**Hand-over after the visit to the dairy group, packing halls**

They need a wall-mounted, enclosed three-pole safety isolator switch beside each machine. A fitter turns it off, locks it and works on the motor. It is also the machine's emergency switch-off. We expect 4,000 a year.

**Electrical**
- Up to 690 V AC and 115 A continuous, motors to 30 kW at 400 V, to IEC 60947-3.
- Contact speed must not depend on how boldly the handle is turned.
- The handle must not reach OFF while a contact is welded shut.
- Effort at the handle: 5 N m at most.

**Safety**
- Takes one to three padlocks, shackles 5 to 8 mm, in OFF only.
- The door needs a tool. It stays shut in ON and while padlocked, but an electrician must be able to override it in ON for fault finding.
- With the door open, no finger may reach live metal.

**Place**
- Foamed with mild alkaline cleaner and hosed daily: IP65.
- At most 185 mm wide, 280 mm high and 170 mm out from the wall, handle included, without padlocks or cable glands.
- At most 2.6 kg, as one fitter holds it up while screwing it on.
- Existing wall fixings: four M6, 110 mm across by 200 mm up.
- Supply from above, load below. Each end takes two M32 glands and one M16. Phase cores are copper, 16 to 35 mm², with a 16 mm² earth.
- The door opens at least 90°.
- A worn switching unit must be changed with the box still on the wall.

**Our means:** an ordinary switchgear maker's shop, with machining, sheet metal, welding and assembly. Outside suppliers cover castings, forgings, mouldings, presswork, extrusions, springs, rubber, printed parts and surface finishing.

# The design

**What the fitter relies on**

Three things must hold when the handle says OFF: the contacts are apart, nobody can turn the switch back, and the door obeys the same state. The load cases are 115 A continuous, a motor broken by a hesitant hand, 5 N m at the grip, and a daily hosing.

**Switch on the wall, handle on the door**

Mounting the switch on the door would make the handle's drive simple, but six power cores would then flex at every opening. A 35 mm² core is about 10 mm thick. A flexing loop with a radius of six diameters is 120 mm across. At the 280 mm height limit, a 104 mm block leaves about 87 mm above and below it. The block therefore stays on the back wall, on a 35 mm top-hat rail, and unclips for replacement. It sits off centre, with 65 mm of wiring room above and 79 mm below.

A 6 mm square shaft bridges the gap to the door. It enters a funnel in the handle's coupler by 10 mm, with 2 mm of float in depth.

**A thin steel box**

A moulded plastic box would resist the foam, but needs large moulds for body and door at only 4,000 a year. Folded 304 stainless needs none. The box uses about 190,000 mm² of sheet: at 1 mm that is 1.5 kg. At 1.5 mm it would be 0.75 kg heavier, and the switch would weigh about 3 kg, over the limit. So the sheet is 1 mm, stiffened by its folded edges.

The box's front edge folds into a 15 mm gutter and a standing lip. The lip sinks 1.7 mm into the door's 5 mm foam gasket, 34%. A screwdriver lock turns a ramped cam under the gutter to pull the door down. Rubber seals the lock, bezel, coupler and interlock pins.

**Contact speed that ignores the hand**

With a lever fixed to the shaft, a hand that takes one second over the quarter turn would need 6/13 s, or 0.46 s, to open a 6 mm gap in a 13 mm stroke. That is 23 mains cycles of arcing. A snap spring is to avoid this.

The grip turns 90° and the zinc drive arm 68°; the coupler's jaws leave 29° of play, which takes up the difference. A torsion spring of 3 mm wire, 18 mm mean diameter and about 4.5 turns is preloaded by 20° and wound by 34° more. Its moment is 206,000 × 3⁴ × 0.94 / (64 × 18 × 4.5), about 3,000 N mm, and its stress 32 × 3,000 / (π × 3³), about 1,130 MPa. The coil's curvature raises that by a factor of about 1.16, to 1,310 MPa; the spring's life is still to be worked out. Past dead centre it throws the arm ahead of the hand.

The arm's pin crosses a wide gap in a sliding yoke and strikes it only 10° past dead centre. A welded contact stops the arm there, and the coupler then stops the grip about 20° short of OFF.

**Two breaks in each pole**

Each pole has two fixed blades, pinched by a pair of moving contacts. They leave both blades together, so a 13 mm stroke gives two 6 mm gaps in series. Three steel arc plates stand at each gap. The blade's narrow part is about 7.1 × 3 = 21 mm², or 5.5 A/mm² at 115 A. Each contact spring gives 3.1 mm × 3.8 N/mm, about 12 N. Walls part the phases, and only the carrier's bar crosses them.

**One slider for door, override and padlocks**

The shaft carries a 3 mm cross pin inside the bezel. Behind the door sits a zinc slider with a window that the pin passes only when level, in OFF. In ON the pin stands in front of the slider and holds the door.

Two coned pins can swing the slider. One is reached in ON by a thin tool through the grip, and frees the door. The other is pushed by the padlock flap's plunger in OFF, and moves the window off the level pin, so the door is barred. In ON the plunger meets solid bezel after 0.3 mm, so the flap stays shut.

The grip is red on a yellow bezel, as an emergency device should be.

**Earth**

Two rail terminals take the incoming and outgoing earths and serve as the block's end stops. A 16 mm² lead bonds the box, and a 6 mm² lead bridges the hinges in an open loop, clipped at both ends.

**Processes at 4,000 a year**

- Body, end plates and door: laser and brake, with one bend radius and holes clear of the bends, then TIG welding.
- Hinge leaves, arc plates and contacts: stamped, with rounded corners. The contacts are bevelled and silver plated.
- Handle and block housings: moulded glass-filled PA6, with walls near 2 mm, draft and cored bosses. Carrier and yoke are PBT, which takes up little water and keeps its sliding fits. The rail clip is acetal.
- Coupler, arm, slider, lock housing and lock insert: zinc die castings with draft. The lock's cam is laser cut from steel.
- Cable clamps: sawn from an aluminium extrusion and tapped M8. The shaft is sawn from 42CrMo4 square bar.
- Interlock pins and plunger: turned. Gaskets: cut with steel-rule dies. Springs: coiled or wire-bent.

Rail, earth terminals, studs, lugs, P-clips, O-rings, spring pins, screws and blanking plugs are bought.

**Order of assembly**

Weld the box and door fittings, and bolt the door's earth lead to the hinge wall while the box is empty. Load the base with arc plates, carrier, blades and clamps; add cover, yoke, arm with spring, and cap. Put the block on its rail and screw it in, then fit the earth terminals and the box's earth lead. Build the handle and interlock, and screw them together through the door. Fit the lock and the gasket, bolt on the door's earth lead, hang the door, drive in the hinge pins and fit the plugs.

**Check against the visit**

- Size: met with the flap shut, 165 × 251 × 151 mm over plugs and grip, within 185 × 280 × 170 mm. Missed with it open, as it then stands nearly 180 mm out. Less swing would take the room for three shackles, so a question to the buyer: may the open flap pass the limit by 10 mm?
- Mass: met, 2.3 kg of the 2.6 kg allowed.
- Wall fixings: met, 110 × 200 mm.
- Glands: met, two holes of 32.5 mm and one of 16.5 mm at each end. Common plastic glands, about 42 mm (M32) and 22 mm (M16) across the flats, need 48.5 and 25.4 mm over the corners to turn. M32 holes 40 mm apart would be 8.5 mm too close, so they stand 54 mm apart across the box. The M16 hole is 42 mm from the nearer one, where (48.5 + 25.4) / 2 = 37 mm is needed. The row takes 24.3 + 54 + 42 + 12.7 = 133 mm of the 163 mm between the side walls. To be tried with the customer's glands.
- 690 V, 115 A, 30 kW: to be tested for breaking capacity and temperature rise.
- Emergency switch-off: the colours are met, red on yellow. The rest stays open until the contact speed is put right and the switch has been tested on a stalled motor's current.
- Contact speed: missed. The spring does the switching, but its margin is thin if the grease is lost: an estimated 25 N against 22 N of drag at pick-up. If the hand stops right at dead centre, the coupler's play ends the throw 5° early, with gaps of about 3.5 mm until the grip moves on. The spring must be stronger, within the 5 N m at the handle, and the play 68/2 = 34° plus what a door hung off centre takes up; a welded contact then stops the grip a little under 18° short of OFF. Spring and play have to be worked out together. Twice the drag, 44 N, would take 44/25 × 2.8 = 4.9 N m at the handle before friction, so wire, turns, preload and friction all need another look. And if the arm sticks, the hand alone brings it to within 3.5° of its end, with gaps of 4.2 mm; with 34° of play it would be 6° and 3 mm. The contact speed is then to be tested.
- No OFF with a welded contact: met in the geometry; the standard's force test is still to be done.
- Effort: to be tested. The spring's peak is 165 N × 16.7 mm, about 2.8 N m, before friction.
- Padlocks in OFF only: met in the geometry. Three 8 mm shackles are to be tried, as the innermost clears the grip by only 0.1 mm. A single 5 mm shackle holds the flap only part open, so the plunger's remaining depth is to be tested too.
- Door interlock, override and tool lock: met in the geometry. The door can lift 2 mm before the pin holds it; the hold with a single 5 mm shackle is to be tested.
- Finger safety: met in the geometry. A mouth of 14.5 × 14.8 mm would let a finger in with the core out, and a guard that is broken out for the core no longer helps. So the cable mouths are 11.5 mm square and need no guard. A 35 mm² core, about 10 mm thick, passes; a 12 mm test finger enters only with its rounded tip, by about 4 mm, and live metal lies 7.5 mm behind. To be tested with the core in and out.
- IP65: to be tested.
- Alkaline cleaner: not shown. The lock is chromed zinc, and foam can reach the coupler's bare zinc inside the grip. Both need a soak test, and a better coating if they corrode.
- Cores of 16 to 35 mm²: the clamps take them, in a window of 12.5 × 13 mm. Bending 35 mm² cores into place in the 65 mm above the block is to be tried. Missed for a four-core 35 mm² cable, as an M32 gland passes about 4 × 25 mm². Thicker cores need a conduit fitting. Does that suit the buyer?
- Earth: 16 mm² clamps met, as they take 1.5 to 25 mm²; continuity to be tested on every switch.
- Door opening: met, 100° where 90° is asked.
- Change of switching unit on the wall: met. The block is 91 mm wide and leaves through a 133 × 218 mm opening.

**Open points**

The model below doesn't have these changes yet.
- Release waits for the tests above and for changes to: snap spring and coupler play.
- The buyer's answer is needed on: open flap and 35 mm² cable.

design.py (build123d, millimetres) builds the pieces and their assembly, and ends with product, the parts list, where each made piece names the folder of its shop programs. Part 1 of 2:

FILE: design.py
"""Three-pole safety isolator, 690 V 115 A, in a stainless box with a door-interlocked, padlockable handle.
Pieces are drawn as seen from the front: X to the right, Y up, Z out of the wall."""
from functools import cache
from math import asin, atan2, cos, degrees, hypot, radians, sin, tan

from build123d import *

WIDTH, HEIGHT, DEPTH = 165, 250, 110
DRAFT = 0.7
CUT = Mode.SUBTRACT

# Box and door
SHEET = 1  # also the inside radius of its bends
FOLD = 2 * SHEET
BODY_D, DOOR_W, DOOR_H, DOOR_D = 94, 161, 246, 12.5
GUTTER, LIP_TOP, GASKET_W, GASKET_T = 15, 105.7, 7, 5  # the lip sinks a third into the foam
LIP_X, LIP_Y = WIDTH / 2 - GUTTER, HEIGHT / 2 - GUTTER
GASKET_EDGES = [(2 * LIP_X - SHEET + w, 2 * LIP_Y - SHEET + w, 3) for w in (GASKET_W, -GASKET_W)]
M16, M32, PLUG_H = 16.5, 32.5, 0.6
ENTRIES = [(-56, 29, M16), (-14, 39, M32), (40, 29, M32)]  # across, from the wall, hole; glands turn side by side
WALL_HOLE, WALL_PITCH = 6.5, (110, 200)  # for M6
HINGE_X, HINGE_Y, HINGE_PIN, HINGE_EYE, DOOR_SWING = 74.5, 75, 3, 3.2, 100
LEAF_T, LEAF_W, BODY_LEAF, DOOR_LEAF = 2, 8, 24, 19.4
HINGE_FLANGE = 11  # shorter than the others, to swing clear of the gutter
PUNCH_HOLE = 4  # in the door's end flanges, outside the gasket: the hinge pins are driven through these
LEAF_RISE = (DEPTH - BODY_D - SHEET) / 2
RAIL_W, RAIL_D, RAIL_T, RAIL_L = 35, 7.5, 1, 132  # top-hat rail EN 60715
STANDOFF, STANDOFF_X, RAIL_HOLE = 8, 60, 6.5  # the rail shifts on its M5 screws to line up the shaft

# Earth leads, each lug on a stud of its own; supply and load cables and their glands are the installer's
BOND_STUD, DOOR_STUD, SIDE_STUD = (13, 80), (50, -92), (-25, 25)  # across and up; on the hinge wall, up and from the back
STUD_D, STUD_L, STUD_FLANGE, STUD_SEAT, LUG_HOLE, EARTH_WASHER, LOCK_WASHER = 6, 16, 14, 2, 6.4, 1.6, 0.6
TERMINAL_L, ENTRY_Y, ENTRY_Z, FERRULE_L = 55, 19, 22.5, 12  # the earth terminals' clamps, for ferrules DIN 46228-4
LEAD_ANGLE, LEAD_CLIP_AT = 60, 40  # the door's lead leaves each stud at this slope, to a clip so far on
LEAD_TAIL, LEAD_LOOP, BOND_L = 20, 200, 87  # free lengths: lug to clip, clip to clip, and the body's lead
LOOP_WAY = [(45, -95, 64), (-4, -78, 70), (0, -40, 94)]  # the loop with the door shut: across, up, from the back
BAND_BORE, BAND_W, BAND_T, BAND_BEND, BAND_SCREW, BAND_END = 4, 12, 0.8, 1.5, 11, 17  # P-clips of the door's lead
LINER_T, LINER_W, LINER_ARC = 1.5, 14.4, 270

# Quarter-turn lock; Z from the door's face
LOCK_X, LOCK_D, LOCK_H, INSERT_D = -55, 19, 5, 11.2
BARREL_D, BARREL_FLATS, STEM_D, CAM_SQUARE = 14, 12.5, 9, 5  # M14 x 1
LOCK_SEAT, INSERT_SEAT, LOCK_GLAND, LOCK_STEP, LOCK_LUG = 0.8, 3.6, 1.5, -3, 120
BARREL_THREAD = {"male": True, "d": BARREL_D, "pitch": 1, "from": [0, 0, 0], "to": [0, 0, -16.8]}
CAM_Z = BODY_D - SHEET - DEPTH
PLATE, CAM_W, CAM_REACH, CAM_RAMP, RAMP_ANGLE, CAM_THREAD = 3, 12, 21, 5, 20, 8.5
INSERT_END = CAM_Z - PLATE + 0.2

# Handle; Z from the door's face
BEZEL_R, BEZEL_TOP_R, BEZEL_H, HUB_R, DOME_R, DOME_TOP = 28.8, 24.6, 12, 23.5, 45, 22
GRIP_NOSE, GRIP_TAIL, GRIP_W, GRIP_TOP, NOSE_R, GRIP_EDGE, BLEND = -22, 35.5, 32, 41, 10, 7.5, 4
FLAP_W, FLAP_TAIL, FLAP_FLOOR, FLUTE_W, FLUTE_PITCH = 13, 30, 28, 4, 6.3
TOOL_HOLE, TOOL_X, TOOL_Y = 2.4, -10, 13.5
SKIN, RIB = 2.2, 1.5
HUB_Z, BEZEL_ROOF, GRIP_BELLY = BEZEL_H + 0.3, BEZEL_H - SKIN, FLAP_FLOOR - SKIN
SEAL_R, SEAL_W, SEAL_T, DOOR_HOLE = 27.6, 3.1, 1.5, 26
BEZEL_SCREWS = [(5, 19.5), (-5, -19.5)]
PIVOT_X, PIVOT_Z, PIN_D, FLAP_SWING, LOBE, LOBE_R, TAIL_T = 16, 36.5, 3, 55, 6.2, 3.2, 3
SHACKLE, SHACKLES, KEEL_W = 8.4, [(-12, 30.8), (-4, 34.4), (4, 34.4)], 7  # any 5 mm shackle holds the flap 20 degrees open
PLUNGER_X, PLUNGER_D, PLUNGER_HEAD, PLUNGER_NECK, WELL_Z = 19, 4.5, 6, 25, 14.5
PLUNGER_TIP, PLUNGER_TOP = BEZEL_H + 0.3, PIVOT_Z - LOBE_R
BALL, DIMPLE, DETENT_R, DETENT_ANGLE, DETENT_TOP = 4, 0.8, 14.8, -50, 36.2
COUPLER_R, COUPLER_Z, COUPLER_TOP, NECK_D, COLLAR_Z, DRIVE_SQUARE = 11, -0.8, 21.8, 16, 16, 11
COUPLER_FACE, STOP_R, STOP_LUG, STOP_T = BEZEL_ROOF, 15, (-57, -33), 4
FUNNEL, THROAT, JAW_LEAD, ZINC_PILOT = 15, 11.4, 1.2, 3.25
SHAFT, SHAFT_L, SHAFT_TIP, CROSS_PIN_L, PLAY, JAW_SLACK, END_FLOAT = 6, 38, 9.3, 20, 22, 3.5, 2
TAIL_CORE_X, TAIL_CORE_Y, FLAP_CORES = 25, 10.6, [(-15.5, 37), (-10.5, 37.7), (11.3, PIVOT_Z), (21, PIVOT_Z)]

# Door interlock, behind the door; Z from the door's face
SLIDER_PIVOT, SLIDER_STUB, SLIDER_SWING, SLIDER_SPRING_Y, SLIDER_SPRING_L = (28.5, 3), 4, 8.5, -13, 12.5
SLIDER_GAP, SLIDER_TOOTH, SLIDER_EDGE, LATCH_X, LATCH_W, LATCH_H, LATCH_ANGLE = 2.7, 6.8, 6.7, -4, 7, 7.5, 32
SLIDER_Z = -SHEET - 0.2
CROSS_PIN_Z, BACK_Z = SLIDER_Z + END_FLOAT + PIN_D / 2, SLIDER_Z - PLATE - 0.2
BACK_W, BACK_H, BACK_X = 56, 48, 7.5
RELEASE_AT, PADLOCK_AT = (TOOL_Y, -TOOL_X), (PLUNGER_X, 0)  # under a tool hole in ON, under the plunger in OFF
CONES, CONE_TOP, CONE_ANGLE, RELEASE_TRAVEL = {RELEASE_AT: 10, PADLOCK_AT: 8.3}, 4.4, 35, 5.2
RELEASE_D, GROOVE_D, GROOVE_Z, GROOVE_W = 5, 3.7, 9.9, 1.5
SPIGOT_D, SPIGOT_TIP, SPIGOT_BORE, SPIGOT_SEAT = 5.5, -8.2, 3.8, 2.6
CUP_Z, BORE_TIP = SPIGOT_TIP - RELEASE_TRAVEL, SPIGOT_SEAT + 0.3 * SPIGOT_BORE

# Switch block; Z from the rail's face; contacts, guides and journals are greased for life; without auxiliary contact
BLOCK_W, BLOCK_H, DECK_H, BASE_D, COVER_D, CAP_T, WALL, FLOOR = 81, 104, 67, 41.5, 32, 2.5, 2.4, 2
BOSS_D, BOSS_PITCH, PILOT, PILOT_Z = 7, (84, 26), 2.8, 28
POLE, SPINDLE_Y, RAIL_Y, SKIRT = 26, -7, 8, 6
CLAMP_W, CLAMP_L, CLAMP_FOOT, CLAMP_HEAD, CLAMP_R, CLAMP_Y = 18, 15, 6, 10, 0.5, 37
WINDOW_W, WINDOW_H, WINDOW_V, CLAMP_SCREW, CLAMP_SCREW_L = 12.5, 13, 3, 8, 20  # the window alone takes 10 to 70 mm2, gauge B11 of IEC 60947-1; the cable mouths pass up to 35
MOUTH_W, MOUTH_Z, MOUTH_TOP, KEY_HOLE = 11.5, 7.8, 19.3, 5.5  # IP20: the mouths pass a 35 mm2 core, but no 12 mm finger
BLADE_T, BLADE_Z, BLADE_BEVEL, BLADE_TIP, BLADE_NECK, SHOULDER_Y, TAIL_W = 3, 18, 3.3, 7, 4.5, 22, 12
BRIDGE_W, BRIDGE_L, BRIDGE_T, BRIDGE_BEVEL, BRIDGE_ANGLE, LIFT, PIP_D, PIP_H = 6, 25, 2, 1.5, 12, 0.3, 3, 1
STROKE, BREAK, CONTACT_SPRING_L = 13, 6, 7.2  # two breaks a pole
ARC_T, ARC_L, ARC_H, ARC_PITCH, ARC_NOTCH, ARC_THROAT, ARC_V, ARC_WALL = 0.8, 13.5, 19, 2.5, 11, 6.5, 3.5, 3
CARRIER_W, CARRIER_LEG, BAR_W, BAR_T, PEG_W, PEG_T = 10, 9.8, 13.5, 3, 12, 4.5
YOKE_L, YOKE_T, YOKE_NOTCH, YOKE_RELIEF = 62, 3.5, 17.5, (20, 10)
CONTACT_Z, WEB, BLADE_X = BLADE_Z + BLADE_T / 2, BLADE_T - 2 * LIFT, (BRIDGE_W - STROKE) / 2 + BREAK
BEVEL_DROP, BEVEL_END, BRIDGE_DROP = BLADE_BEVEL * tan(radians(RAMP_ANGLE)), BRIDGE_L / 2 + 4, BRIDGE_BEVEL * tan(radians(BRIDGE_ANGLE))
ARM_R, ARM_T, ARM_PIN, ARM_END, ARM_TAIL, ARM_HUB, ARM_FOOT, ARM_JOURNAL = 34, 3, 6, 3.5, 23, 15, 13, 9.6
ARM_TOP, SET_SCREW_Z, SOCKET, SOCKET_Z, EYE_R, EYE_ANGLE = 41, 37.5, SHAFT + 0.1, 23, 22, -70
THROW, ARM_Z = 90 - PLAY, FLOOR + YOKE_T + 0.3
YOKE_GAP = 2 * ARM_R * sin(radians(THROW / 2)) - STROKE + ARM_PIN  # the arm's pin strikes the yoke 10 degrees past dead centre
DOG_Z = SHEET + STANDOFF + RAIL_D + BASE_D + SET_SCREW_Z - DEPTH
WIRE, COIL_R, COIL_PITCH, LEG, HOOK_R, HOOK_L, ANCHOR_R = 3, 9, 3.2, 13, 4.8, 6, 34  # snap spring
TURNS, PRELOAD = 4.5, 20  # free, its legs stand PRELOAD degrees wider
ARM_EYE, ANCHOR = [Vector(0, r).rotate(Axis.Z, EYE_ANGLE + a) + (0, SPINDLE_Y) for r, a in ((EYE_R, THROW / 2), (ANCHOR_R, 0))]
CHORD = ANCHOR - ARM_EYE
SPLAY = degrees(asin(CHORD.length / 2 / hypot(LEG, COIL_R)) - atan2(COIL_R, LEG))
WRAP = TURNS * 360 - 2 * SPLAY
EYE_Z, COIL_H = ARM_Z + ARM_T + WIRE + HOOK_R, COIL_PITCH * WRAP / 360
ANCHOR_TOP, WING_TOP, WING_W, WING_ROOT = EYE_Z + COIL_H - 2 * HOOK_R, EYE_Z + 8, 4.5, 10.5
CLIP_W, CLIP_L, CLIP_T, CLIP_POST, CLIP_POST_Y, CLIP_SPRING_L, CLIP_TRAVEL = 11, 51, 5.7, 6, -8, 16, 2
CLIP_HEAD_W, CLIP_HEAD_L, CLIP_GUIDE_L, CLIP_GUIDE_Y, CLIP_SEAT_Y, CLIP_EYE_Y = 15, 14, 21, -27.5, -30, -46
CLIP_Y, HOOK_Y, HOOK_W, HOOK_GAP, HOOK_LAP, LEDGE = RAIL_Y - RAIL_W / 2, RAIL_Y + RAIL_W / 2, 12, RAIL_T + 0.1, 3, 2


def level(z):
    return Plane.XY.offset(z)


def post(d, z0, z1, at=((0, 0),), taper=0, mode=Mode.ADD):
    """Round bosses or holes from z0 to z1, which narrow on the way by the taper."""
    r, h = d / 2, abs(z1 - z0)
    planes = [Plane((x, y, z0), x_dir=(1, 0, 0), z_dir=(0, 0, z1 - z0)) for x, y in at]
    add([Solid.make_cone(r, r - h * tan(radians(taper)), h, plane) if taper else Solid.make_cylinder(r, h, plane) for plane in planes], mode=mode)


def pad(w, h, z0, z1, at=((0, 0),), taper=DRAFT, mode=Mode.ADD, r=0):
    """Rectangular ribs or pockets, likewise; r rounds their corners."""
    faces = [Face.make_rect(w, h, Plane((x, y, z0), x_dir=(1, 0, 0), z_dir=(0, 0, z1 - z0))) for x, y in at]
    extrude([face.fillet_2d(r, face.vertices()) if r else face for face in faces], abs(z1 - z0), taper=taper, mode=mode)


def polar(r, angle):
    return r * cos(radians(angle)), r * sin(radians(angle))


def poles(y, x=0):
    """The same place at both ends of the three poles."""
    return [(x + k * POLE, end * y) for end in (1, -1) for k in (-1, 0, 1)]


def sector(r, start, end):
    with BuildSketch() as s:
        with BuildLine():
            arc = CenterArc((0, 0), r, start, end - start)
            Polyline(arc @ 1, (0, 0), arc @ 0)
        make_face()
    return s.sketch


def folded(t, *middle):
    """Section of a sheet along its middle line, bent at an inside radius of t."""
    with BuildSketch() as s:
        with BuildLine():
            FilletPolyline(*middle, radius=1.5 * t)
        trace(line_width=t)
    return s.sketch


def rim(half):
    """Middle line of gutter and lip, on a wall that stands at half."""
    wall, gutter = half - SHEET / 2, BODY_D - SHEET / 2
    return [(wall, gutter), (wall - GUTTER, gutter), (wall - GUTTER, LIP_TOP)]


def mitre(lip_x):
    """What the upper end plate takes of the front frame."""
    half = [(lip_x, LIP_Y - SHEET), (lip_x, LIP_Y + SHEET)] if lip_x else []
    half += [(LIP_X + SHEET, LIP_Y + SHEET), (WIDTH / 2 - FOLD, HEIGHT / 2 - FOLD), (WIDTH / 2 - FOLD, HEIGHT / 2)]
    return half + [(-x, y) for x, y in reversed(half)]


# ---- Box and door

def make_body():
    side = [((WIDTH - SHEET) / 2, SHEET / 2), *rim(WIDTH / 2)]
    with BuildPart() as p:
        with BuildSketch(Plane.XZ):
            add(folded(SHEET, *[(-x, z) for x, z in reversed(side)], *side))
        extrude(amount=HEIGHT / 2, both=True)
        with BuildSketch(level(BODY_D - FOLD)):
            Polygon(*mitre(0), align=None)
            mirror(about=Plane.XZ)
        extrude(amount=DEPTH, dir=(0, 0, 1), mode=CUT)
        with GridLocations(*WALL_PITCH, 2, 2):
            Hole(WALL_HOLE / 2)
    return p.part


def make_end_plate():
    with BuildPart() as p:
        with BuildSketch(Plane.YZ):
            add(folded(SHEET, ((HEIGHT - SHEET) / 2, SHEET), *rim(HEIGHT / 2)))
        extrude(amount=WIDTH / 2 - SHEET, both=True)
        fillet(p.edges().filter_by(Axis.Y).group_by(Axis.Z)[0], SHEET)
        with BuildSketch(level(BODY_D - FOLD)):
            Rectangle(WIDTH, HEIGHT + FOLD)
            Polygon(*mitre(LIP_X - SHEET), align=None, mode=CUT)
        extrude(amount=DEPTH, mode=CUT)
        with BuildSketch(Plane.XZ):
            for x, z, d in ENTRIES:
                with Locations((x, z)):
                    Circle(d / 2)
        extrude(amount=-HEIGHT, mode=CUT)
    return p.part


# The floor of each hinge notch meets the body's leaf when the door is wide open
NOTCH_L = BODY_LEAF + 2
NOTCH_Z = SHEET + LEAF_RISE - (LEAF_W / 2 - (DOOR_W / 2 - HINGE_X) * cos(radians(DOOR_SWING))) / sin(radians(DOOR_SWING))
END_FLANGE = DOOR_W - 2 * SHEET - 0.4  # a gap at each corner, which is welded and ground


def make_door():
    with BuildPart() as p:
        for plane, across, along, flange in ((Plane.XZ, DOOR_W, DOOR_H, DOOR_H), (Plane.YZ, DOOR_H, DOOR_W, END_FLANGE)):
            edge = (across - SHEET) / 2
            with BuildSketch(plane):
                add(folded(SHEET, (-edge, -DOOR_D), (-edge, -SHEET / 2), (edge, -SHEET / 2), (edge, -DOOR_D)))
            extrude(amount=along / 2 - FOLD, both=True)
            with BuildSketch(plane):  # the flanges run on into the corners
                with Locations((edge, -FOLD), (-edge, -FOLD)):
                    Rectangle(SHEET, DOOR_D - FOLD, align=(Align.CENTER, Align.MAX))
            extrude(amount=flange / 2, both=True)
        pad(2 * FOLD, NOTCH_L, -NOTCH_Z, -DOOR_D, [(DOOR_W / 2, y) for y in (HINGE_Y, -HINGE_Y)], 0, CUT)
        pad(SHEET + 0.2, DOOR_H, -HINGE_FLANGE, -DOOR_D, [((DOOR_W - SHEET) / 2, 0)], 0, CUT)
        with Locations(Plane.XZ * Pos(HINGE_X, -SHEET - LEAF_RISE)):
            Hole(PUNCH_HOLE / 2)
        extrude(door_holes(), -SHEET, mode=CUT)
    return p.part


def door_holes():
    with BuildSketch() as s:
        Circle(DOOR_HOLE / 2)
        for at, cone in CONES.items():
            with Locations(at):
                Circle(cone / 2 + 0.3)
        fillet(s.vertices().sort_by_distance(Vector(RELEASE_AT) / 2)[:2], SHEET)
        with Locations(*BEZEL_SCREWS):
            Circle(1.9)
        with BuildSketch():  # its flats keep the lock from turning
            with Locations((LOCK_X, 0)):
                Circle(BARREL_D / 2 + 0.1)
                Rectangle(BARREL_FLATS + 0.2, LOCK_D, mode=Mode.INTERSECT)
    return s.sketch


def make_door_gasket():
    with BuildPart() as p:
        with BuildSketch():
            RectangleRounded(*GASKET_EDGES[0])
            RectangleRounded(*GASKET_EDGES[1], mode=CUT)
        extrude(amount=GASKET_T)
    return p.part


def hinge_leaf(length, hole):
    ear, tip = (length - LEAF_T) / 2, LEAF_RISE + LEAF_W / 2
    with BuildPart() as p:
        with BuildSketch(Plane.YZ):
            add(folded(LEAF_T, (-ear, tip), (-ear, LEAF_T / 2), (ear, LEAF_T / 2), (ear, tip)))
        extrude(amount=LEAF_W, both=True)
        with BuildSketch(Plane.XZ):
            SlotOverall(2 * tip, LEAF_W, rotation=90)
            with Locations((0, LEAF_RISE)):
                Circle(hole / 2, mode=CUT)
        extrude(amount=length, both=True, mode=Mode.INTERSECT)
    return p.part


def make_body_leaf():
    return hinge_leaf(BODY_LEAF, HINGE_PIN)


def make_door_leaf():
    return hinge_leaf(DOOR_LEAF, HINGE_EYE)


# ---- Quarter-turn lock

def lock_bore():
    with BuildPart() as p:
        post(STEM_D + 2.5, LOCK_H, LOCK_GLAND, taper=DRAFT)  # O-ring gland
        post(STEM_D + 0.2, LOCK_GLAND, LOCK_STEP, taper=DRAFT)
        post(STEM_D - 1.8, LOCK_STEP, CAM_Z, taper=DRAFT)
        with BuildSketch(level(LOCK_STEP)):  # the insert's lug turns 90 degrees in here
            add(sector(STEM_D / 2, 0, LOCK_LUG + 90))
        extrude(amount=CAM_Z + 1.7 - LOCK_STEP, taper=DRAFT)
    return p.part


def make_lock_housing():
    with BuildPart() as p:
        post(BARREL_D, LOCK_SEAT, CAM_Z)
        with BuildSketch(Plane.XZ):  # flats and end lean away from the die's parting
            with Locations((0, CAM_Z + 0.2)):
                Rectangle(BARREL_FLATS, LOCK_H - CAM_Z, align=(Align.CENTER, Align.MIN))
        extrude(amount=LOCK_D / 2, both=True, taper=1, mode=Mode.INTERSECT)
        post(LOCK_D, LOCK_SEAT, LOCK_H, taper=6)
        fillet(p.edges().sort_by(Axis.Z)[-1], 2.8)
        add(lock_bore(), mode=CUT)
    return p.part


def insert_casting():
    with BuildPart() as p:
        post(INSERT_D, INSERT_SEAT, LOCK_H + 0.3, taper=2)
        fillet(p.edges().sort_by(Axis.Z)[-1], 0.6)
        pad(8, 1.6, LOCK_H + 0.3, LOCK_H - 2, taper=3, mode=CUT)  # screwdriver slot
        post(STEM_D, INSERT_SEAT, LOCK_STEP, taper=DRAFT)
        post(STEM_D - 2, LOCK_STEP, CAM_Z, taper=DRAFT)
        with BuildSketch(level(LOCK_STEP)):  # stop lug
            add(sector(STEM_D / 2 - 0.15, 0, LOCK_LUG))
        extrude(amount=CAM_Z + 2 - LOCK_STEP, taper=DRAFT)
        pad(CAM_SQUARE, CAM_SQUARE, CAM_Z, INSERT_END, r=0.8)
        post(2.4, INSERT_END, -1, taper=DRAFT, mode=CUT)  # coring
    return p.part


def make_lock_insert():
    with BuildPart() as p:
        add(insert_casting())
        post(3, INSERT_END, INSERT_END + CAM_THREAD, mode=CUT)  # M3
        post(2.5, INSERT_END, INSERT_END + CAM_THREAD + 1.5, mode=CUT)
    return p.part


def cam_outline():
    with BuildSketch() as s:
        with Locations(((CAM_W / 2 - CAM_REACH) / 2, 0)):
            RectangleRounded(CAM_REACH + CAM_W / 2, CAM_W, 3)
        Rectangle(CAM_SQUARE + 0.15, CAM_SQUARE + 0.15, mode=CUT)
    return s.sketch


def make_lock_cam():
    with BuildPart() as p:
        extrude(cam_outline(), PLATE)
        with BuildSketch(Plane.YZ):  # the ramp draws the door onto its gasket
            Polygon((CAM_W / 2, PLATE), (CAM_W / 2 - CAM_RAMP, PLATE), (CAM_W / 2, PLATE - CAM_RAMP * tan(radians(RAMP_ANGLE))), align=None)
        extrude(amount=CAM_REACH, both=True, mode=CUT)
    return p.part


# ---- Handle

def make_bezel():
    seat = 0.8 * SEAL_T
    with BuildPart() as p:
        with BuildSketch(Plane.XZ):
            with BuildLine():
                flank = RadiusArc((BEZEL_TOP_R, BEZEL_H), (BEZEL_R, 0), 24)
                Polyline(flank @ 1, (SEAL_R + 0.2, 0), (SEAL_R + 0.2, seat), (SEAL_R - 2.2, seat), (HUB_R - 0.5, BEZEL_ROOF),
                         (0, BEZEL_ROOF), (0, BEZEL_H), flank @ 0)
            make_face()
        revolve()
        post(NECK_D + 6, BEZEL_H, COLLAR_Z, taper=8)
        with BuildSketch(level(BEZEL_ROOF)):  # OFF and ON stops
            add([sector(STOP_R + 0.5, STOP_LUG[1], 0), sector(STOP_R + 0.5, -170, STOP_LUG[0] - 90)])
            Circle(COUPLER_R + 0.5, mode=CUT)
        extrude(amount=-STOP_T - 0.5, taper=DRAFT)
        post(BOSS_D, BEZEL_ROOF, 0, BEZEL_SCREWS, DRAFT)
        post(RELEASE_D + 3.5, BEZEL_ROOF, CONE_TOP, CONES, DRAFT)
        post(PILOT, 0, BEZEL_ROOF, BEZEL_SCREWS, DRAFT, CUT)
        post(RELEASE_D + 0.2, CONE_TOP, BEZEL_H, CONES, mode=CUT)  # in OFF the plunger can enter the padlock pin's bore
        post(NECK_D + 0.2, BEZEL_ROOF, COLLAR_Z, mode=CUT)
        post(NECK_D + 3.2, BEZEL_ROOF, BEZEL_ROOF + 2.4, mode=CUT)  # O-ring gland
        with Locations(*[(*polar(DETENT_R, DETENT_ANGLE - a), BEZEL_H + BALL / 2 - DIMPLE) for a in (0, 90)]):
            Sphere(BALL / 2, mode=CUT)
    return p.part


def make_bezel_gasket():
    return ring(2 * (SEAL_R - SEAL_W), 2 * SEAL_R, SEAL_T)


@cache
def grip_bar(inset=0):
    """The pistol grip's outer form, or the room inside it."""
    half, nose = GRIP_W / 2 - inset, NOSE_R - inset
    with BuildPart() as p:
        with BuildSketch():
            with BuildLine():
                front = CenterArc((GRIP_NOSE + NOSE_R, 0), nose, 180, -58)
                flank = TangentArc(front @ 1, ((front @ 1).X + (half - (front @ 1).Y) / tan(radians(16)), half), tangent=front % 1)
                side = Line(flank @ 1, (GRIP_TAIL - GRIP_W / 2, half))
                RadiusArc(side @ 1, (GRIP_TAIL - inset, 0), half)
                mirror(about=Plane.XZ)
            make_face()
        extrude(amount=GRIP_TOP - inset, dir=(0, 0, 1))
        draft(p.faces().filter_by(Plane.XY, reverse=True), Plane.XY, DRAFT)
        fillet(p.edges().group_by(Axis.Z)[-1], GRIP_EDGE - inset)
    return p.part


@cache
def grip_hollow():
    with BuildPart() as p:
        with Locations((0, 0, DOME_TOP - DOME_R)):
            Sphere(DOME_R - SKIN, rotation=(0, 0, 90))
        add(grip_bar(SKIN))
        post(2 * (HUB_R - SKIN), HUB_Z, GRIP_TOP, taper=DRAFT, mode=Mode.INTERSECT)
        pad(4 * HUB_R, FLAP_W + 2 * SKIN, GRIP_TOP, GRIP_BELLY, mode=CUT)  # walls and floor of the flap's slot
        pad(HUB_R, GRIP_W, GRIP_TOP, GRIP_BELLY, [(-HUB_R / 2 - 9, 0)], mode=CUT)  # the cheeks are solid where they thin out
        pad(BALL + 3, BALL + 3, GRIP_TOP, HUB_Z + 0.2, [polar(DETENT_R, DETENT_ANGLE)], mode=CUT, r=3)  # boss of the detent
    return p.part


# The flap's tail meets the end of the slot's floor when it is wide open.
FLOOR_END = PIVOT_X + (GRIP_TOP - TAIL_T - PIVOT_Z + (PIVOT_Z - FLAP_FLOOR) * cos(radians(FLAP_SWING))) / sin(radians(FLAP_SWING))
SLOT_END, PIVOT_END = FLAP_TAIL + 0.8, FLAP_W / 2 + 3


def keel_pocket(mode):
    pad(SHACKLE + 2 * SKIN, KEEL_W + 0.6, FLAP_FLOOR, SHACKLES[0][1] - SHACKLE / 2 - SKIN - 0.3, [(SHACKLES[0][0], 0)], mode=mode, r=0.8)


def make_grip():
    with BuildPart() as p:
        with Locations((0, 0, DOME_TOP - DOME_R)):
            Sphere(DOME_R, rotation=(0, 0, 90))
        add(grip_bar())
        fillet([e for e in p.edges(Select.NEW) if e.center().Z > 0], BLEND)
        post(2 * HUB_R, HUB_Z, GRIP_TOP, taper=DRAFT, mode=Mode.INTERSECT)
        add(grip_bar())
        with BuildSketch(Plane.XZ):  # finger room under the tail
            with BuildLine():
                FilletPolyline((HUB_R, HUB_Z), (HUB_R + 0.2, GRIP_BELLY), (GRIP_TAIL, GRIP_BELLY), radius=2)
                Polyline((GRIP_TAIL, GRIP_BELLY), (GRIP_TAIL + 1, 0), (0, 0), (0, HUB_Z), (HUB_R, HUB_Z))
            make_face()
        revolve(mode=CUT)
        add(grip_hollow(), mode=CUT)
        post(3.6, GRIP_BELLY - 2, GRIP_TOP - 4, [(TAIL_CORE_X, y) for y in (TAIL_CORE_Y, -TAIL_CORE_Y)], DRAFT, CUT)  # coring of the tail
        pad(DRIVE_SQUARE + 5, DRIVE_SQUARE + 5, GRIP_BELLY, COLLAR_Z + 0.5, r=3.5)
        post(PLUNGER_HEAD + 3, GRIP_BELLY, HUB_Z + 0.2, [(PLUNGER_X, 0)], DRAFT)
        pad(2 * SLOT_END, FLAP_W + 0.7, GRIP_TOP, FLAP_FLOOR, mode=CUT)
        pad(SLOT_END - FLOOR_END - 0.2, FLAP_W + 0.3, FLAP_FLOOR, GRIP_BELLY - 3, [((SLOT_END + FLOOR_END - 0.2) / 2, 0)], 0, CUT)
        keel_pocket(CUT)
        pad(DRIVE_SQUARE + 0.1, DRIVE_SQUARE + 0.1, COLLAR_Z, COUPLER_TOP, mode=CUT, r=1)
        post(3.8, COUPLER_TOP, FLAP_FLOOR, mode=CUT)
        post(7.2, FLAP_FLOOR, COUPLER_TOP + SKIN, taper=DRAFT, mode=CUT)
        post(PLUNGER_D + 0.2, HUB_Z, WELL_Z, [(PLUNGER_X, 0)], mode=CUT)
        post(PLUNGER_HEAD + 0.4, FLAP_FLOOR, WELL_Z, [(PLUNGER_X, 0)], DRAFT, CUT)
        post(BALL + 0.3, HUB_Z, DETENT_TOP, [polar(DETENT_R, DETENT_ANGLE)], DRAFT, CUT)
        post(TOOL_HOLE, HUB_Z, GRIP_BELLY, [(TOOL_X, TOOL_Y), (TOOL_X, -TOOL_Y)], mode=CUT)
        with BuildSketch(Plane.XZ.offset(-PIVOT_END)):  # the flap's pin goes in from below
            with Locations((PIVOT_X, PIVOT_Z)):
                Circle(PIN_D / 2)
        extrude(amount=GRIP_W, mode=CUT)
    return p.part


def shackle_holes():
    """Three holes, joined by necks that a 5 mm shackle can't pass."""
    with BuildPart() as p:
        post(SHACKLE, FLAP_W / 2, 0, SHACKLES, DRAFT)
        for a, b in zip(SHACKLES, SHACKLES[1:]):
            with BuildSketch(level(FLAP_W / 2)):
                SlotCenterPoint((Vector(a) + b) / 2, b, SHACKLE / 2)
            extrude(amount=-FLAP_W / 2, taper=DRAFT)
    return p.part


def make_padlock_flap():
    top, heel = GRIP_TOP - 0.05, PIVOT_Z - LOBE_R
    with BuildPart() as p:
        with BuildSketch(Plane.XZ):
            Polygon((GRIP_NOSE - 1, FLAP_FLOOR), (PIVOT_X - 8, FLAP_FLOOR), (PIVOT_X - 3, heel + 0.3), (PIVOT_X + LOBE, heel + 0.3),
                    (PIVOT_X + LOBE, GRIP_TOP - TAIL_T), (FLAP_TAIL, GRIP_TOP - TAIL_T), (FLAP_TAIL, top), (GRIP_NOSE - 1, top), align=None)
            with Locations((PIVOT_X + LOBE, PIVOT_Z)):  # this lobe drives the plunger
                Circle(LOBE_R)
        extrude(amount=FLAP_W / 2)
        draft(p.faces().filter_by(Plane.XZ, reverse=True), Plane.XZ, DRAFT)
        with BuildSketch(Plane.XZ):  # keel round the lowest hole
            with Locations(SHACKLES[0]):
                Circle(SHACKLE / 2 + SKIN)
        extrude(amount=KEEL_W / 2, taper=DRAFT)
        add(shackle_holes(), rotation=(90, 0, 0), mode=CUT)
        mirror(about=Plane.XZ)
        with BuildSketch(Plane.XZ):
            with Locations((PIVOT_X, PIVOT_Z)):
                Circle(PIN_D / 2 + 0.1)
            with Locations(*FLAP_CORES):
                Circle(1.2)
        extrude(amount=FLAP_W, both=True, mode=CUT)
        add(grip_bar(), mode=Mode.INTERSECT)
        pad(FLUTE_W, GRIP_W, GRIP_TOP, GRIP_TOP - 0.6, [(k * FLUTE_PITCH, 0) for k in (-1, 0, 1)], 20, CUT)
    return p.part


def make_plunger():
    with BuildPart() as p:
        post(PLUNGER_D, PLUNGER_TIP, PLUNGER_NECK)
        chamfer(p.edges().sort_by(Axis.Z)[0], 0.2)
        post(PLUNGER_HEAD, PLUNGER_NECK, PLUNGER_TOP)
    return p.part


def make_coupler():
    with BuildPart() as p:
        post(2 * COUPLER_R, COUPLER_FACE, COUPLER_FACE - WALL)
        with BuildSketch(level(COUPLER_FACE)):
            add(sector(STOP_R - 0.5, *STOP_LUG))
        extrude(amount=-STOP_T, taper=1)
        with BuildSketch(level(COUPLER_FACE - WALL)):  # two jaws, with play for the snap action and for a door that hangs off centre
            Circle(COUPLER_R)
            for angle in (-JAW_SLACK, PLAY / 2, PLAY + JAW_SLACK):  # they bear flat on the cross pin
                Rectangle(3 * COUPLER_R, PIN_D, rotation=angle, mode=CUT)
            Circle(THROAT / 2 - 1, mode=CUT)
        extrude(amount=COUPLER_Z + JAW_LEAD - COUPLER_FACE + WALL, taper=1)
        extrude(p.faces().group_by(Axis.Z)[0], JAW_LEAD, taper=40)  # lead-in for the cross pin
        post(NECK_D, COUPLER_FACE, COLLAR_Z, taper=DRAFT)
        pad(DRIVE_SQUARE, DRIVE_SQUARE, COLLAR_Z, COUPLER_TOP, r=1)
        post(FUNNEL, COUPLER_Z, COUPLER_FACE, taper=25, mode=CUT)
        post(THROAT, COUPLER_Z, SHAFT_TIP + END_FLOAT + 0.5, taper=1.5, mode=CUT)
        post(ZINC_PILOT, COUPLER_TOP, COUPLER_TOP - 8, taper=DRAFT, mode=CUT)  # for a tapping screw ST3.5 in a die casting
    return p.part


def slider_eye(at):
    """The eye lies against the pin's spigot, so that the cone swings the slider."""
    way = (Vector(at) - SLIDER_PIVOT).normalized().rotate(Axis.Z, 90)
    return tuple(Vector(at) + way * ((CONES[at] - SPIGOT_D) / 2 + 0.3))[:2]


def make_interlock_slider():
    """At rest the cross pin passes its window in OFF only. Swung up, it lets the pin pass in ON and bars it in OFF."""
    (px, py), back, reach = SLIDER_PIVOT, SLIDER_Z - PLATE, CROSS_PIN_L / 2 + 2.3
    gap, tooth, edge, land = SLIDER_GAP, SLIDER_TOOTH, SLIDER_EDGE, 0.7
    ramp = (LATCH_H - land) * tan(radians(LATCH_ANGLE))
    with BuildPart() as p:
        with BuildSketch(level(SLIDER_Z)):
            Polygon((-17, 11), (-17, -7), (-11, -7), (0, -18.5), (12, -18.5), (12, -9), (px, -7), (px, SLIDER_SPRING_Y - 3),
                    (px + 4, SLIDER_SPRING_Y - 3), (px + 4, py + 3), (17, 16), (10, 16), (5, 11), align=None)
        extrude(amount=PLATE, dir=(0, 0, -1))
        with BuildSketch(level(SLIDER_Z)):
            Polygon((-reach, gap), (-reach, -gap), (-tooth, -gap), (-tooth, -6), (1.5, -15), (tooth + 1.5, -15), (tooth, -gap), (reach, -gap),
                    (reach, edge), (-tooth - 0.7, edge), (-tooth, gap), align=None)
        extrude(amount=PLATE, dir=(0, 0, -1), mode=CUT)
        fillet(p.edges().filter_by(Axis.Z), 0.6)
        draft(p.faces().filter_by(Plane.XY, reverse=True), -level(SLIDER_Z), 2)
        pad(LATCH_W, ramp, SLIDER_Z, SLIDER_Z - LATCH_H, [(LATCH_X, edge + ramp / 2 + 1.3)], 2)
        with BuildSketch(Plane.YZ.offset(LATCH_X - LATCH_W / 2)):  # on this ramp the door latches again in ON
            Polygon((edge, SLIDER_Z - land), (edge, SLIDER_Z - LATCH_H), (edge + ramp, SLIDER_Z - LATCH_H), align=None)
        extrude(amount=LATCH_W + 1, mode=CUT)
        post(SLIDER_STUB, back, BACK_Z - PLATE, [SLIDER_PIVOT], 1)
        for at, cone in CONES.items():
            post(cone + 0.6, SLIDER_Z, back, [slider_eye(at)], -2, CUT)
    return p.part


def make_back_plate():
    back, seat = BACK_Z - PLATE, SLIDER_PIVOT[0] - SLIDER_SPRING_L
    with BuildPart() as p:
        pad(BACK_W, BACK_H, back, -SHEET, [(BACK_X, 0)], r=5)
        pad(BACK_W - 2 * FLOOR, BACK_H - 2 * FLOOR, -SHEET, BACK_Z, [(BACK_X, 0)], mode=CUT, r=3)
        pad(10, 7, BACK_Z, -SHEET, [(seat + 3, SLIDER_SPRING_Y)])  # channel and seat of the slider's spring
        pad(10, 4, BACK_Z, -SHEET, [(seat + 5, SLIDER_SPRING_Y)], -DRAFT, CUT)
        post(BOSS_D - 0.4, BACK_Z, -SHEET, BEZEL_SCREWS, DRAFT)
        post(SPIGOT_D + 4, back, CUP_Z - RIB, CONES, DRAFT)  # cups guide and stop the pins, and seat their springs
        post(SPIGOT_D + 0.2, CUP_Z, BACK_Z, CONES, -DRAFT, CUT)
        post(SPIGOT_D + 3.4, BACK_Z, back, CONES, CONE_ANGLE, CUT)
        post(DOOR_HOLE - 2, back, BACK_Z, taper=-DRAFT, mode=CUT)
        pad(LATCH_W + 3.5, 12, back, BACK_Z, [(LATCH_X + 0.5, 12)], -DRAFT, CUT, 2)  # the slider's ramp swings in here
        post(SLIDER_STUB + 0.15, back, BACK_Z, [SLIDER_PIVOT], -DRAFT, CUT)
        post(3.7, back, -SHEET, BEZEL_SCREWS, -DRAFT, CUT)
    return p.part


def cone_rim(cone):
    return SLIDER_Z + (cone - SPIGOT_D) / 2 / tan(radians(CONE_ANGLE))


def cone_pin(cone):
    """Sealed in the bezel; its spring lies in the hollow spigot."""
    with BuildPart() as p:
        with BuildSketch(Plane.XZ):
            Polygon((0, BORE_TIP), (SPIGOT_BORE / 2, SPIGOT_SEAT), (SPIGOT_BORE / 2, SPIGOT_TIP), (SPIGOT_D / 2, SPIGOT_TIP), (SPIGOT_D / 2, SLIDER_Z),
                    (cone / 2, cone_rim(cone)), (cone / 2, CONE_TOP), (0, CONE_TOP), align=None)
        revolve()
        post(RELEASE_D, CONE_TOP, GROOVE_Z)
        post(GROOVE_D, GROOVE_Z, GROOVE_Z + GROOVE_W)
        post(RELEASE_D, GROOVE_Z + GROOVE_W, BEZEL_H)
    return p.part


def make_release_pin():
    return cone_pin(CONES[RELEASE_AT])


def make_padlock_pin():
    """Its short cone bars the door even while one thin shackle holds the flap part open."""
    return cone_pin(CONES[PADLOCK_AT])


def make_shaft():
    with BuildPart() as p:
        pad(SHAFT, SHAFT, SHAFT_TIP, SHAFT_TIP - SHAFT_L, taper=0)
        with Locations(*[Plane.YZ * Pos(0, z) for z in (CROSS_PIN_Z, DOG_Z)]):  # for the cross pin and the set screw's dog
            Hole(PIN_D / 2)
    return p.part


# ---- Switch block

BOSSES = [(i * BOSS_PITCH[0] / 2, j * BOSS_PITCH[1] / 2) for i in (1, -1) for j in (1, -1)]
SEAT_Y, TAIL_END, ARC_TOP = CLAMP_Y - CLAMP_L / 2 - 0.8, CLAMP_Y + CLAMP_L / 2, CONTACT_Z + ARC_H / 2
SHOULDER_X, ARC_X, YOKE_Y = (POLE - WALL) / 2 - 0.2, BLADE_X - BREAK / 2, DECK_H / 2 - WALL - 0.2
NECK_W = SHOULDER_X - BLADE_NECK + 0.7
NECKS = poles(SHOULDER_Y - ARC_WALL / 2, SHOULDER_X - NECK_W / 2)
ARC_PLATES = [at for k in (-1, 0, 1) for at in poles(BLADE_TIP + ARC_L / 2, ARC_X + k * ARC_PITCH)]


def tray(height, depth):
    pad(BLOCK_W, height, 0, depth, r=WALL + 1)
    pad(BLOCK_W - 2 * WALL, height - 2 * WALL, FLOOR, depth, taper=-DRAFT, mode=CUT, r=1)
    post(BOSS_D, 0, depth, BOSSES, DRAFT)


def hook_windows():
    """The room over each rail hook; it widens toward the tip, so that the block can be hung on at a tilt."""
    lap = HOOK_LAP + 0.3
    with BuildPart() as p:
        pad(HOOK_W + 0.4, lap, -2 * HOOK_GAP, FLOOR, [(x, HOOK_Y - lap / 2) for x in (POLE, -POLE)], -DRAFT)
        split(bisect_by=Plane(Pos(0, HOOK_Y, -HOOK_GAP) * Rot(X=10)))
    return p.part


def make_switch_base():
    with BuildPart() as p:
        tray(BLOCK_H, BASE_D)
        pad(WALL, BLOCK_H - WALL, FLOOR, BASE_D, [(POLE / 2, 0), (-POLE / 2, 0)])  # phase walls, crossed only by the carrier's bar
        pad(POLE + 2 * WALL, BAR_W + 0.4, BASE_D, BASE_D - BAR_T - 0.5, mode=CUT)
        for y, thick, top in ((CARRIER_W / 2 + 0.15, ARC_WALL, CONTACT_Z - ARC_NOTCH / 2 - 0.5),  # guide of the carrier's legs
                              (SHOULDER_Y - ARC_WALL, ARC_WALL, ARC_TOP),  # back of the arc chamber; gas leaves over it, within its own pole
                              (SEAT_Y - FLOOR, ARC_WALL, BLADE_Z),  # seat of the fixed contact
                              (SEAT_Y, WALL, ARC_TOP), (TAIL_END - 1, ARC_WALL + 0.5, ARC_TOP)):  # guides of the clamp
            pad(BLOCK_W - WALL, thick, FLOOR, top, [(0, end * (y + thick / 2)) for end in (1, -1)])
        pad(ARC_T + 0.3, ARC_L + 0.2, ARC_TOP - ARC_H, ARC_TOP, ARC_PLATES, -0.55, CUT)
        pad(NECK_W + 0.4, 2 * WALL, BLADE_Z, ARC_TOP, NECKS, -DRAFT, CUT)
        pad(CLAMP_W + 0.2, TAIL_END - SEAT_Y + 0.2, FLOOR, ARC_TOP, poles((TAIL_END + SEAT_Y) / 2), -DRAFT, CUT)
        pad(MOUTH_W, CLAMP_L, MOUTH_Z, BASE_D, poles(TAIL_END + 2), -DRAFT, CUT)  # cable mouths
        post(PILOT, BASE_D, PILOT_Z, BOSSES, DRAFT, CUT)
        post(PILOT + 1.1, 0, PILOT_Z, BOSSES, DRAFT, CUT)
        pad(HOOK_W, 2 * HOOK_LAP, 0, -HOOK_GAP - WALL, [(x, HOOK_Y) for x in (POLE, -POLE)])  # hooks and ledges for the EN 60715 rail
        pad(2 * HOOK_W, WALL, 0, -LEDGE, [(x, CLIP_Y - WALL / 2 - 0.15) for x in (POLE, -POLE)], 5)
        add(hook_windows(), mode=CUT)
        pad(RIB, CLIP_GUIDE_L, 0, -4, [(i * (CLIP_W + RIB + 0.3) / 2, CLIP_Y + CLIP_GUIDE_Y) for i in (1, -1)])  # guides, spring seat and post of the rail clip
        pad(4, WALL, 0, -3.9, [(0, CLIP_Y + CLIP_SEAT_Y - WALL / 2)])
        pad(CLIP_POST, CLIP_POST, 0, -CLIP_T - 0.1, [(0, CLIP_Y + CLIP_POST_Y)])
        post(2.3, -CLIP_T - 0.1, 0.5, [(0, CLIP_Y + CLIP_POST_Y)], mode=CUT)
    return p.part


def make_switch_cover():
    anchor, spindle, blade = [(ANCHOR.X, ANCHOR.Y)], [(0, SPINDLE_Y)], BLADE_Z + BLADE_T - BASE_D
    start, end, tie = BAR_W / 2 + 0.2, BLOCK_H / 2 - WALL, (BLOCK_W - WALL) / 2 - ANCHOR.X
    with BuildPart() as p:
        pad(BLOCK_W, BLOCK_H, 0, FLOOR, r=WALL + 1)
        post(KEY_HOLE + 3, 0, SKIRT, poles(CLAMP_Y), DRAFT)
        tray(DECK_H, COVER_D)
        post(KEY_HOLE, 0, SKIRT, poles(CLAMP_Y), -DRAFT, CUT)  # the key passes, the screw stays captive
        for side in (1, -1):  # skirts cover the joint on both sides of each pole: 14 mm of creepage
            pad(RIB, end - start, 0, -SKIRT, poles((start + end) / 2, side * ((POLE - RIB) / 2 - 1.1)))
        pad(MOUTH_W + 0.4, WALL, 0, MOUTH_TOP - BASE_D, poles(BLOCK_H / 2 - 1.5))  # tongues shut the mouths above the cables
        pad(NECK_W, FLOOR, 0, blade, NECKS + poles(SEAT_Y - 1.3))  # these hold the fixed contacts down
        pad(BREAK + 1, FLOOR, 0, ARC_TOP + 0.1 - BASE_D, poles(BLADE_TIP + ARC_L - 3, ARC_X))  # and these the arc plates
        post(BOSS_D + 1, FLOOR, ANCHOR_TOP, anchor, DRAFT)  # anchor of the snap spring, tied to the wall
        pad(tie, ARC_WALL, FLOOR, ANCHOR_TOP, [(ANCHOR.X + tie / 2, ANCHOR.Y)])
        post(WIRE + 0.4, ANCHOR_TOP, FLOOR, anchor, DRAFT, CUT)
        post(4.4, COVER_D, 0, BOSSES, DRAFT, CUT)
        post(ARM_JOURNAL, FLOOR, ANCHOR_TOP, spindle, 1)  # the arm turns on this closed spigot
        post(ARM_JOURNAL - 2 * WALL - 0.4, ANCHOR_TOP, FLOOR, spindle, 1, CUT)
        pad(POLE, FLOOR, FLOOR, FLOOR + YOKE_T, [(x, -FLOOR / 2 - 0.2) for x in (POLE, -POLE)])  # guides of the yoke
        pad(PEG_W + STROKE + 1, PEG_T + 0.8, 0, FLOOR, [(0, PEG_T / 2)], -DRAFT, CUT)  # the carrier's bar covers this slot
        with BuildSketch(level(FLOOR)):  # stops for the arm's tail
            with Locations(*[Pos(0, SPINDLE_Y) * Rot(Z=i * THROW / 2) * Pos(i * (ARM_END + 1.5), -ARM_TAIL - 2.5) for i in (1, -1)]):
                Rectangle(3.1, 17)
        extrude(amount=ARM_Z + ARM_T - FLOOR, taper=DRAFT)
    return p.part


def make_switch_cap():
    with BuildPart() as p:
        pad(BLOCK_W, DECK_H, 0, CAP_T, r=WALL + 1)
        post(BOSS_D, 0, CAP_T, BOSSES, DRAFT)
        post(ARM_HUB - 0.35, CAP_T, 0, [(0, SPINDLE_Y)], DRAFT, CUT)
        post(3.8, 0, CAP_T, BOSSES, mode=CUT)
    return p.part


def arm_wing():
    """Reaches over the spring's lower leg; the first solid is the wing, the second the room under it."""
    with BuildPart() as wing:
        pad(WING_W, EYE_R, ARM_Z, WING_TOP, [(0, EYE_R / 2)])
        post(WIRE + 5, ARM_Z, WING_TOP, [(0, EYE_R)], DRAFT)
        post(WIRE + 0.2, EYE_Z, WING_TOP, [(0, EYE_R)], -DRAFT, CUT)
    with BuildPart() as room:
        pad(EYE_R, 2 * (EYE_R - WING_ROOT), ARM_Z, EYE_Z, [(0, EYE_R)], 2)
    return [Rot(Z=EYE_ANGLE) * solid for solid in (wing.part - room.part, wing.part & room.part)]


def arm_casting():
    with BuildPart() as p:
        with BuildSketch(level(ARM_Z)):  # a tail for the stops, and a lever out to the driving pin
            Polygon((0, -ARM_TAIL), (ARM_END, -ARM_TAIL), (ARM_END, -7), (8, 0), (2.8, ARM_R), (0, ARM_R), align=None)
            mirror(about=Plane.YZ)
        extrude(amount=ARM_T, dir=(0, 0, 1), taper=2)
        add(arm_wing()[0])
        post(ARM_HUB + 4, ARM_Z, ARM_Z + ARM_T, taper=2)
        post(2 * ARM_END, ARM_Z, ARM_Z + ARM_T, [(0, ARM_R)], 2)
        post(ARM_FOOT, ARM_Z, FLOOR, taper=1)
        post(ARM_HUB, ARM_Z, ARM_TOP, taper=DRAFT)
        pad(ARM_HUB + 3, 2, ARM_Z, COVER_D - 0.2)  # shoulders under the cap
        post(ARM_PIN, ARM_Z, FLOOR + 0.3, [(0, ARM_R)], DRAFT)
        post(ARM_JOURNAL + 0.2, FLOOR, SOCKET_Z, taper=1, mode=CUT)
    return p.part


def make_drive_arm():
    with BuildPart() as p:
        add(arm_casting())
        with BuildSketch():  # socket for the 6 mm square shaft
            Rectangle(SOCKET, SOCKET, rotation=-THROW / 2)
        extrude(amount=ARM_TOP, mode=CUT)
        with BuildSketch(Plane.YZ.rotated((0, 0, -THROW / 2))):  # M4
            with Locations((0, SET_SCREW_Z)):
                Circle(2)
        extrude(amount=ARM_HUB, mode=CUT)
    return p.part


def make_snap_spring():
    """The coil floats between its hooks: the arm's at the origin, the cover's along +Y.
    Both point to the coil's middle plane, so that they don't cock in their holes. Dead centre winds it by 34 degrees."""
    out, home = Vector(polar(1, 180 - SPLAY)), Vector(polar(1, SPLAY))
    knee, far_knee = Vector(0, 0, -HOOK_R), Vector(0, CHORD.length, COIL_H - HOOK_R)
    coil = Pos(knee + out * LEG + polar(COIL_R, 90 - SPLAY)) * Rot(Z=-90 - SPLAY) * Helix(COIL_PITCH, COIL_H, COIL_R, lefthand=True)
    with BuildPart() as p:
        with BuildLine():
            Line((0, 0, HOOK_L), (0, 0, 0))
            hook = TangentArc((0, 0, 0), knee + out * HOOK_R, tangent=(0, 0, -1))
            Spline(hook @ 1, coil @ 0, tangents=(out, coil % 0))
            add([coil.trim(k / 9, (k + 1) / 9) for k in range(9)])
            leg = Spline(coil @ 1, far_knee - home * HOOK_R, tangents=(coil % 1, home))
            hook = TangentArc(leg @ 1, far_knee - (0, 0, HOOK_R), tangent=home)
            Line(hook @ 1, hook @ 1 - (0, 0, HOOK_L))
        with BuildSketch(level(HOOK_L)):
            Circle(WIRE / 2)
        sweep()
    return p.part


def make_drive_yoke():
    """Slides on the cover and takes the carrier along by its peg."""
    half, (x, y) = YOKE_L / 2, YOKE_RELIEF
    with BuildPart() as p:
        with BuildSketch() as s:
            Polygon((-half, 0), (x, 0), (x, y), (half, y), (half, YOKE_Y), (-half, YOKE_Y), align=None)
            Rectangle(PEG_W + 0.1, 2 * PEG_T + 0.6, mode=CUT)
            with Locations((0, YOKE_Y)):  # the arm's pin crosses this gap before it drives
                Rectangle(YOKE_GAP, 2 * (YOKE_Y - YOKE_NOTCH), mode=CUT)
            fillet(s.vertices(), 0.5)
        extrude(amount=YOKE_T, taper=DRAFT)
    return p.part

def make_contact_carrier():
    """A bar over the phase walls, with a leg in each pole's chamber. Z from the contacts' middle plane."""
    top, foot, seat = BASE_D - CONTACT_Z - 0.2, FLOOR + 0.1 - CONTACT_Z, WEB / 2 + BRIDGE_T + CONTACT_SPRING_L
    legs, upright = [(k * POLE, 0) for k in (-1, 0, 1)], (Align.CENTER, Align.MIN)
    with BuildPart() as p:
        with BuildSketch(Plane.XZ):
            with Locations(*[(x, foot) for x, _ in legs]):
                Rectangle(CARRIER_LEG, top - foot, align=upright)
        extrude(amount=CARRIER_W / 2, taper=DRAFT)
        with BuildSketch(Plane.XZ):  # two windows for contacts and springs, between coring
            for z0, z1 in ((foot + FLOOR, -seat - FLOOR), (-seat, -WEB / 2), (WEB / 2, seat), (seat + FLOOR, top - BAR_T - 0.5)):
                with Locations(*[(x, z0) for x, _ in legs]):
                    Rectangle(BRIDGE_W + 0.2, z1 - z0, align=upright)
        extrude(amount=CARRIER_W / 2, taper=-DRAFT, mode=CUT)
        with BuildSketch(Plane.XZ):
            with Locations((0, top - BAR_T)):
                Rectangle(2 * POLE + CARRIER_LEG, BAR_T, align=upright)
        extrude(amount=BAR_W / 2, taper=DRAFT)
        mirror(about=Plane.XZ)
        with BuildSketch(-Plane.XZ):  # peg for the yoke
            with Locations((0, 1 - top)):
                Rectangle(PEG_W, FLOOR + YOKE_T + 1, align=(Align.CENTER, Align.MAX))
        extrude(amount=PEG_T, taper=DRAFT)
        for side in (1, -1):  # pips keep contacts and springs in the middle
            post(PIP_D - 0.3, 0, side * (WEB / 2 + PIP_H - 0.1), legs)
            post(PIP_D, side * (seat + 1), side * (seat - PIP_H), legs)
    return p.part


def contact_outline():
    nose, tail = BRIDGE_L / 2 + 1, TAIL_W / 2
    return [(BLADE_X, BLADE_TIP), (SHOULDER_X, BLADE_TIP), (SHOULDER_X, SEAT_Y), (tail, SEAT_Y), (tail, TAIL_END), (-tail, TAIL_END), (-tail, SEAT_Y),
            (-SHOULDER_X, SEAT_Y), (-SHOULDER_X, SHOULDER_Y), (BLADE_NECK, SHOULDER_Y), (BLADE_NECK, nose + 2), (BLADE_X, nose)]


def make_fixed_contact():
    """The arc roots on the blade's nose, off the flat that carries the current."""
    with BuildPart() as p:
        with BuildSketch() as s:
            Polygon(*contact_outline(), align=None)
            fillet(s.vertices(), BLADE_T / 2)
        extrude(amount=BLADE_T / 2, both=True)
        with BuildSketch(Plane.XZ):  # bevels lead the blade between the moving contacts
            Polygon((BLADE_X, BLADE_T / 2), (BLADE_X, BLADE_T / 2 - BEVEL_DROP), (BLADE_X + BLADE_BEVEL, BLADE_T / 2), align=None)
            mirror(about=Plane.XZ)
        extrude(amount=BEVEL_END, dir=(0, 1, 0), mode=CUT)
    return p.part


def make_moving_contact():
    with BuildPart() as p:
        pad(BRIDGE_W, BRIDGE_L, 0, BRIDGE_T, taper=0, r=BRIDGE_T / 2)
        with BuildSketch(Plane.XZ):  # lead-in on both edges, so that it fits either way round
            Polygon((BRIDGE_W / 2, 0), (BRIDGE_W / 2, BRIDGE_DROP), (BRIDGE_W / 2 - BRIDGE_BEVEL, 0), align=None)
            mirror(about=Plane.YZ)
        extrude(amount=BRIDGE_L, both=True, mode=CUT)
        post(PIP_D, BRIDGE_T, BRIDGE_T + PIP_H)  # a half-sheared pip centres the spring
        post(PIP_D, 0, PIP_H, mode=CUT)
    return p.part


def arc_outline():
    tip = -ARC_L / 2
    half = [(-tip, ARC_H / 2), (tip, ARC_H / 2), (tip, ARC_NOTCH / 2), (tip + ARC_THROAT, ARC_NOTCH / 2)]
    return [*half, (tip + ARC_THROAT + ARC_V, 0), *[(x, -y) for x, y in reversed(half)]]


def make_arc_plate():
    """A steel fork astride the moving contacts' path; three of them draw in each arc and split it in four."""
    with BuildPart() as p:
        with BuildSketch() as s:
            Polygon(*arc_outline(), align=None)
            fillet(s.vertices(), ARC_T / 2)
        extrude(amount=ARC_T / 2, both=True)
    return p.part


def clamp_window():
    half, rim = WINDOW_W / 2, WINDOW_V * (WINDOW_W / TAIL_W - 1)
    return [(0, -WINDOW_V), (half, rim), (half, WINDOW_H), (-half, WINDOW_H), (-half, rim)]


def make_cable_clamp():
    """Its screw stands on the contact's tail and lifts it, so that the V gathers the strands under the tail. Z from the tail's underside."""
    with BuildPart() as p:
        with BuildSketch(Plane.XZ) as s:
            with Locations((0, -CLAMP_FOOT)):
                Rectangle(CLAMP_W, CLAMP_FOOT + WINDOW_H + CLAMP_HEAD, align=(Align.CENTER, Align.MIN))
            Polygon(*clamp_window(), align=None, mode=CUT)
            fillet(s.vertices(), CLAMP_R)
        extrude(amount=CLAMP_L / 2, both=True)
        post(CLAMP_SCREW, WINDOW_H, WINDOW_H + CLAMP_HEAD, mode=CUT)  # M8
    return p.part
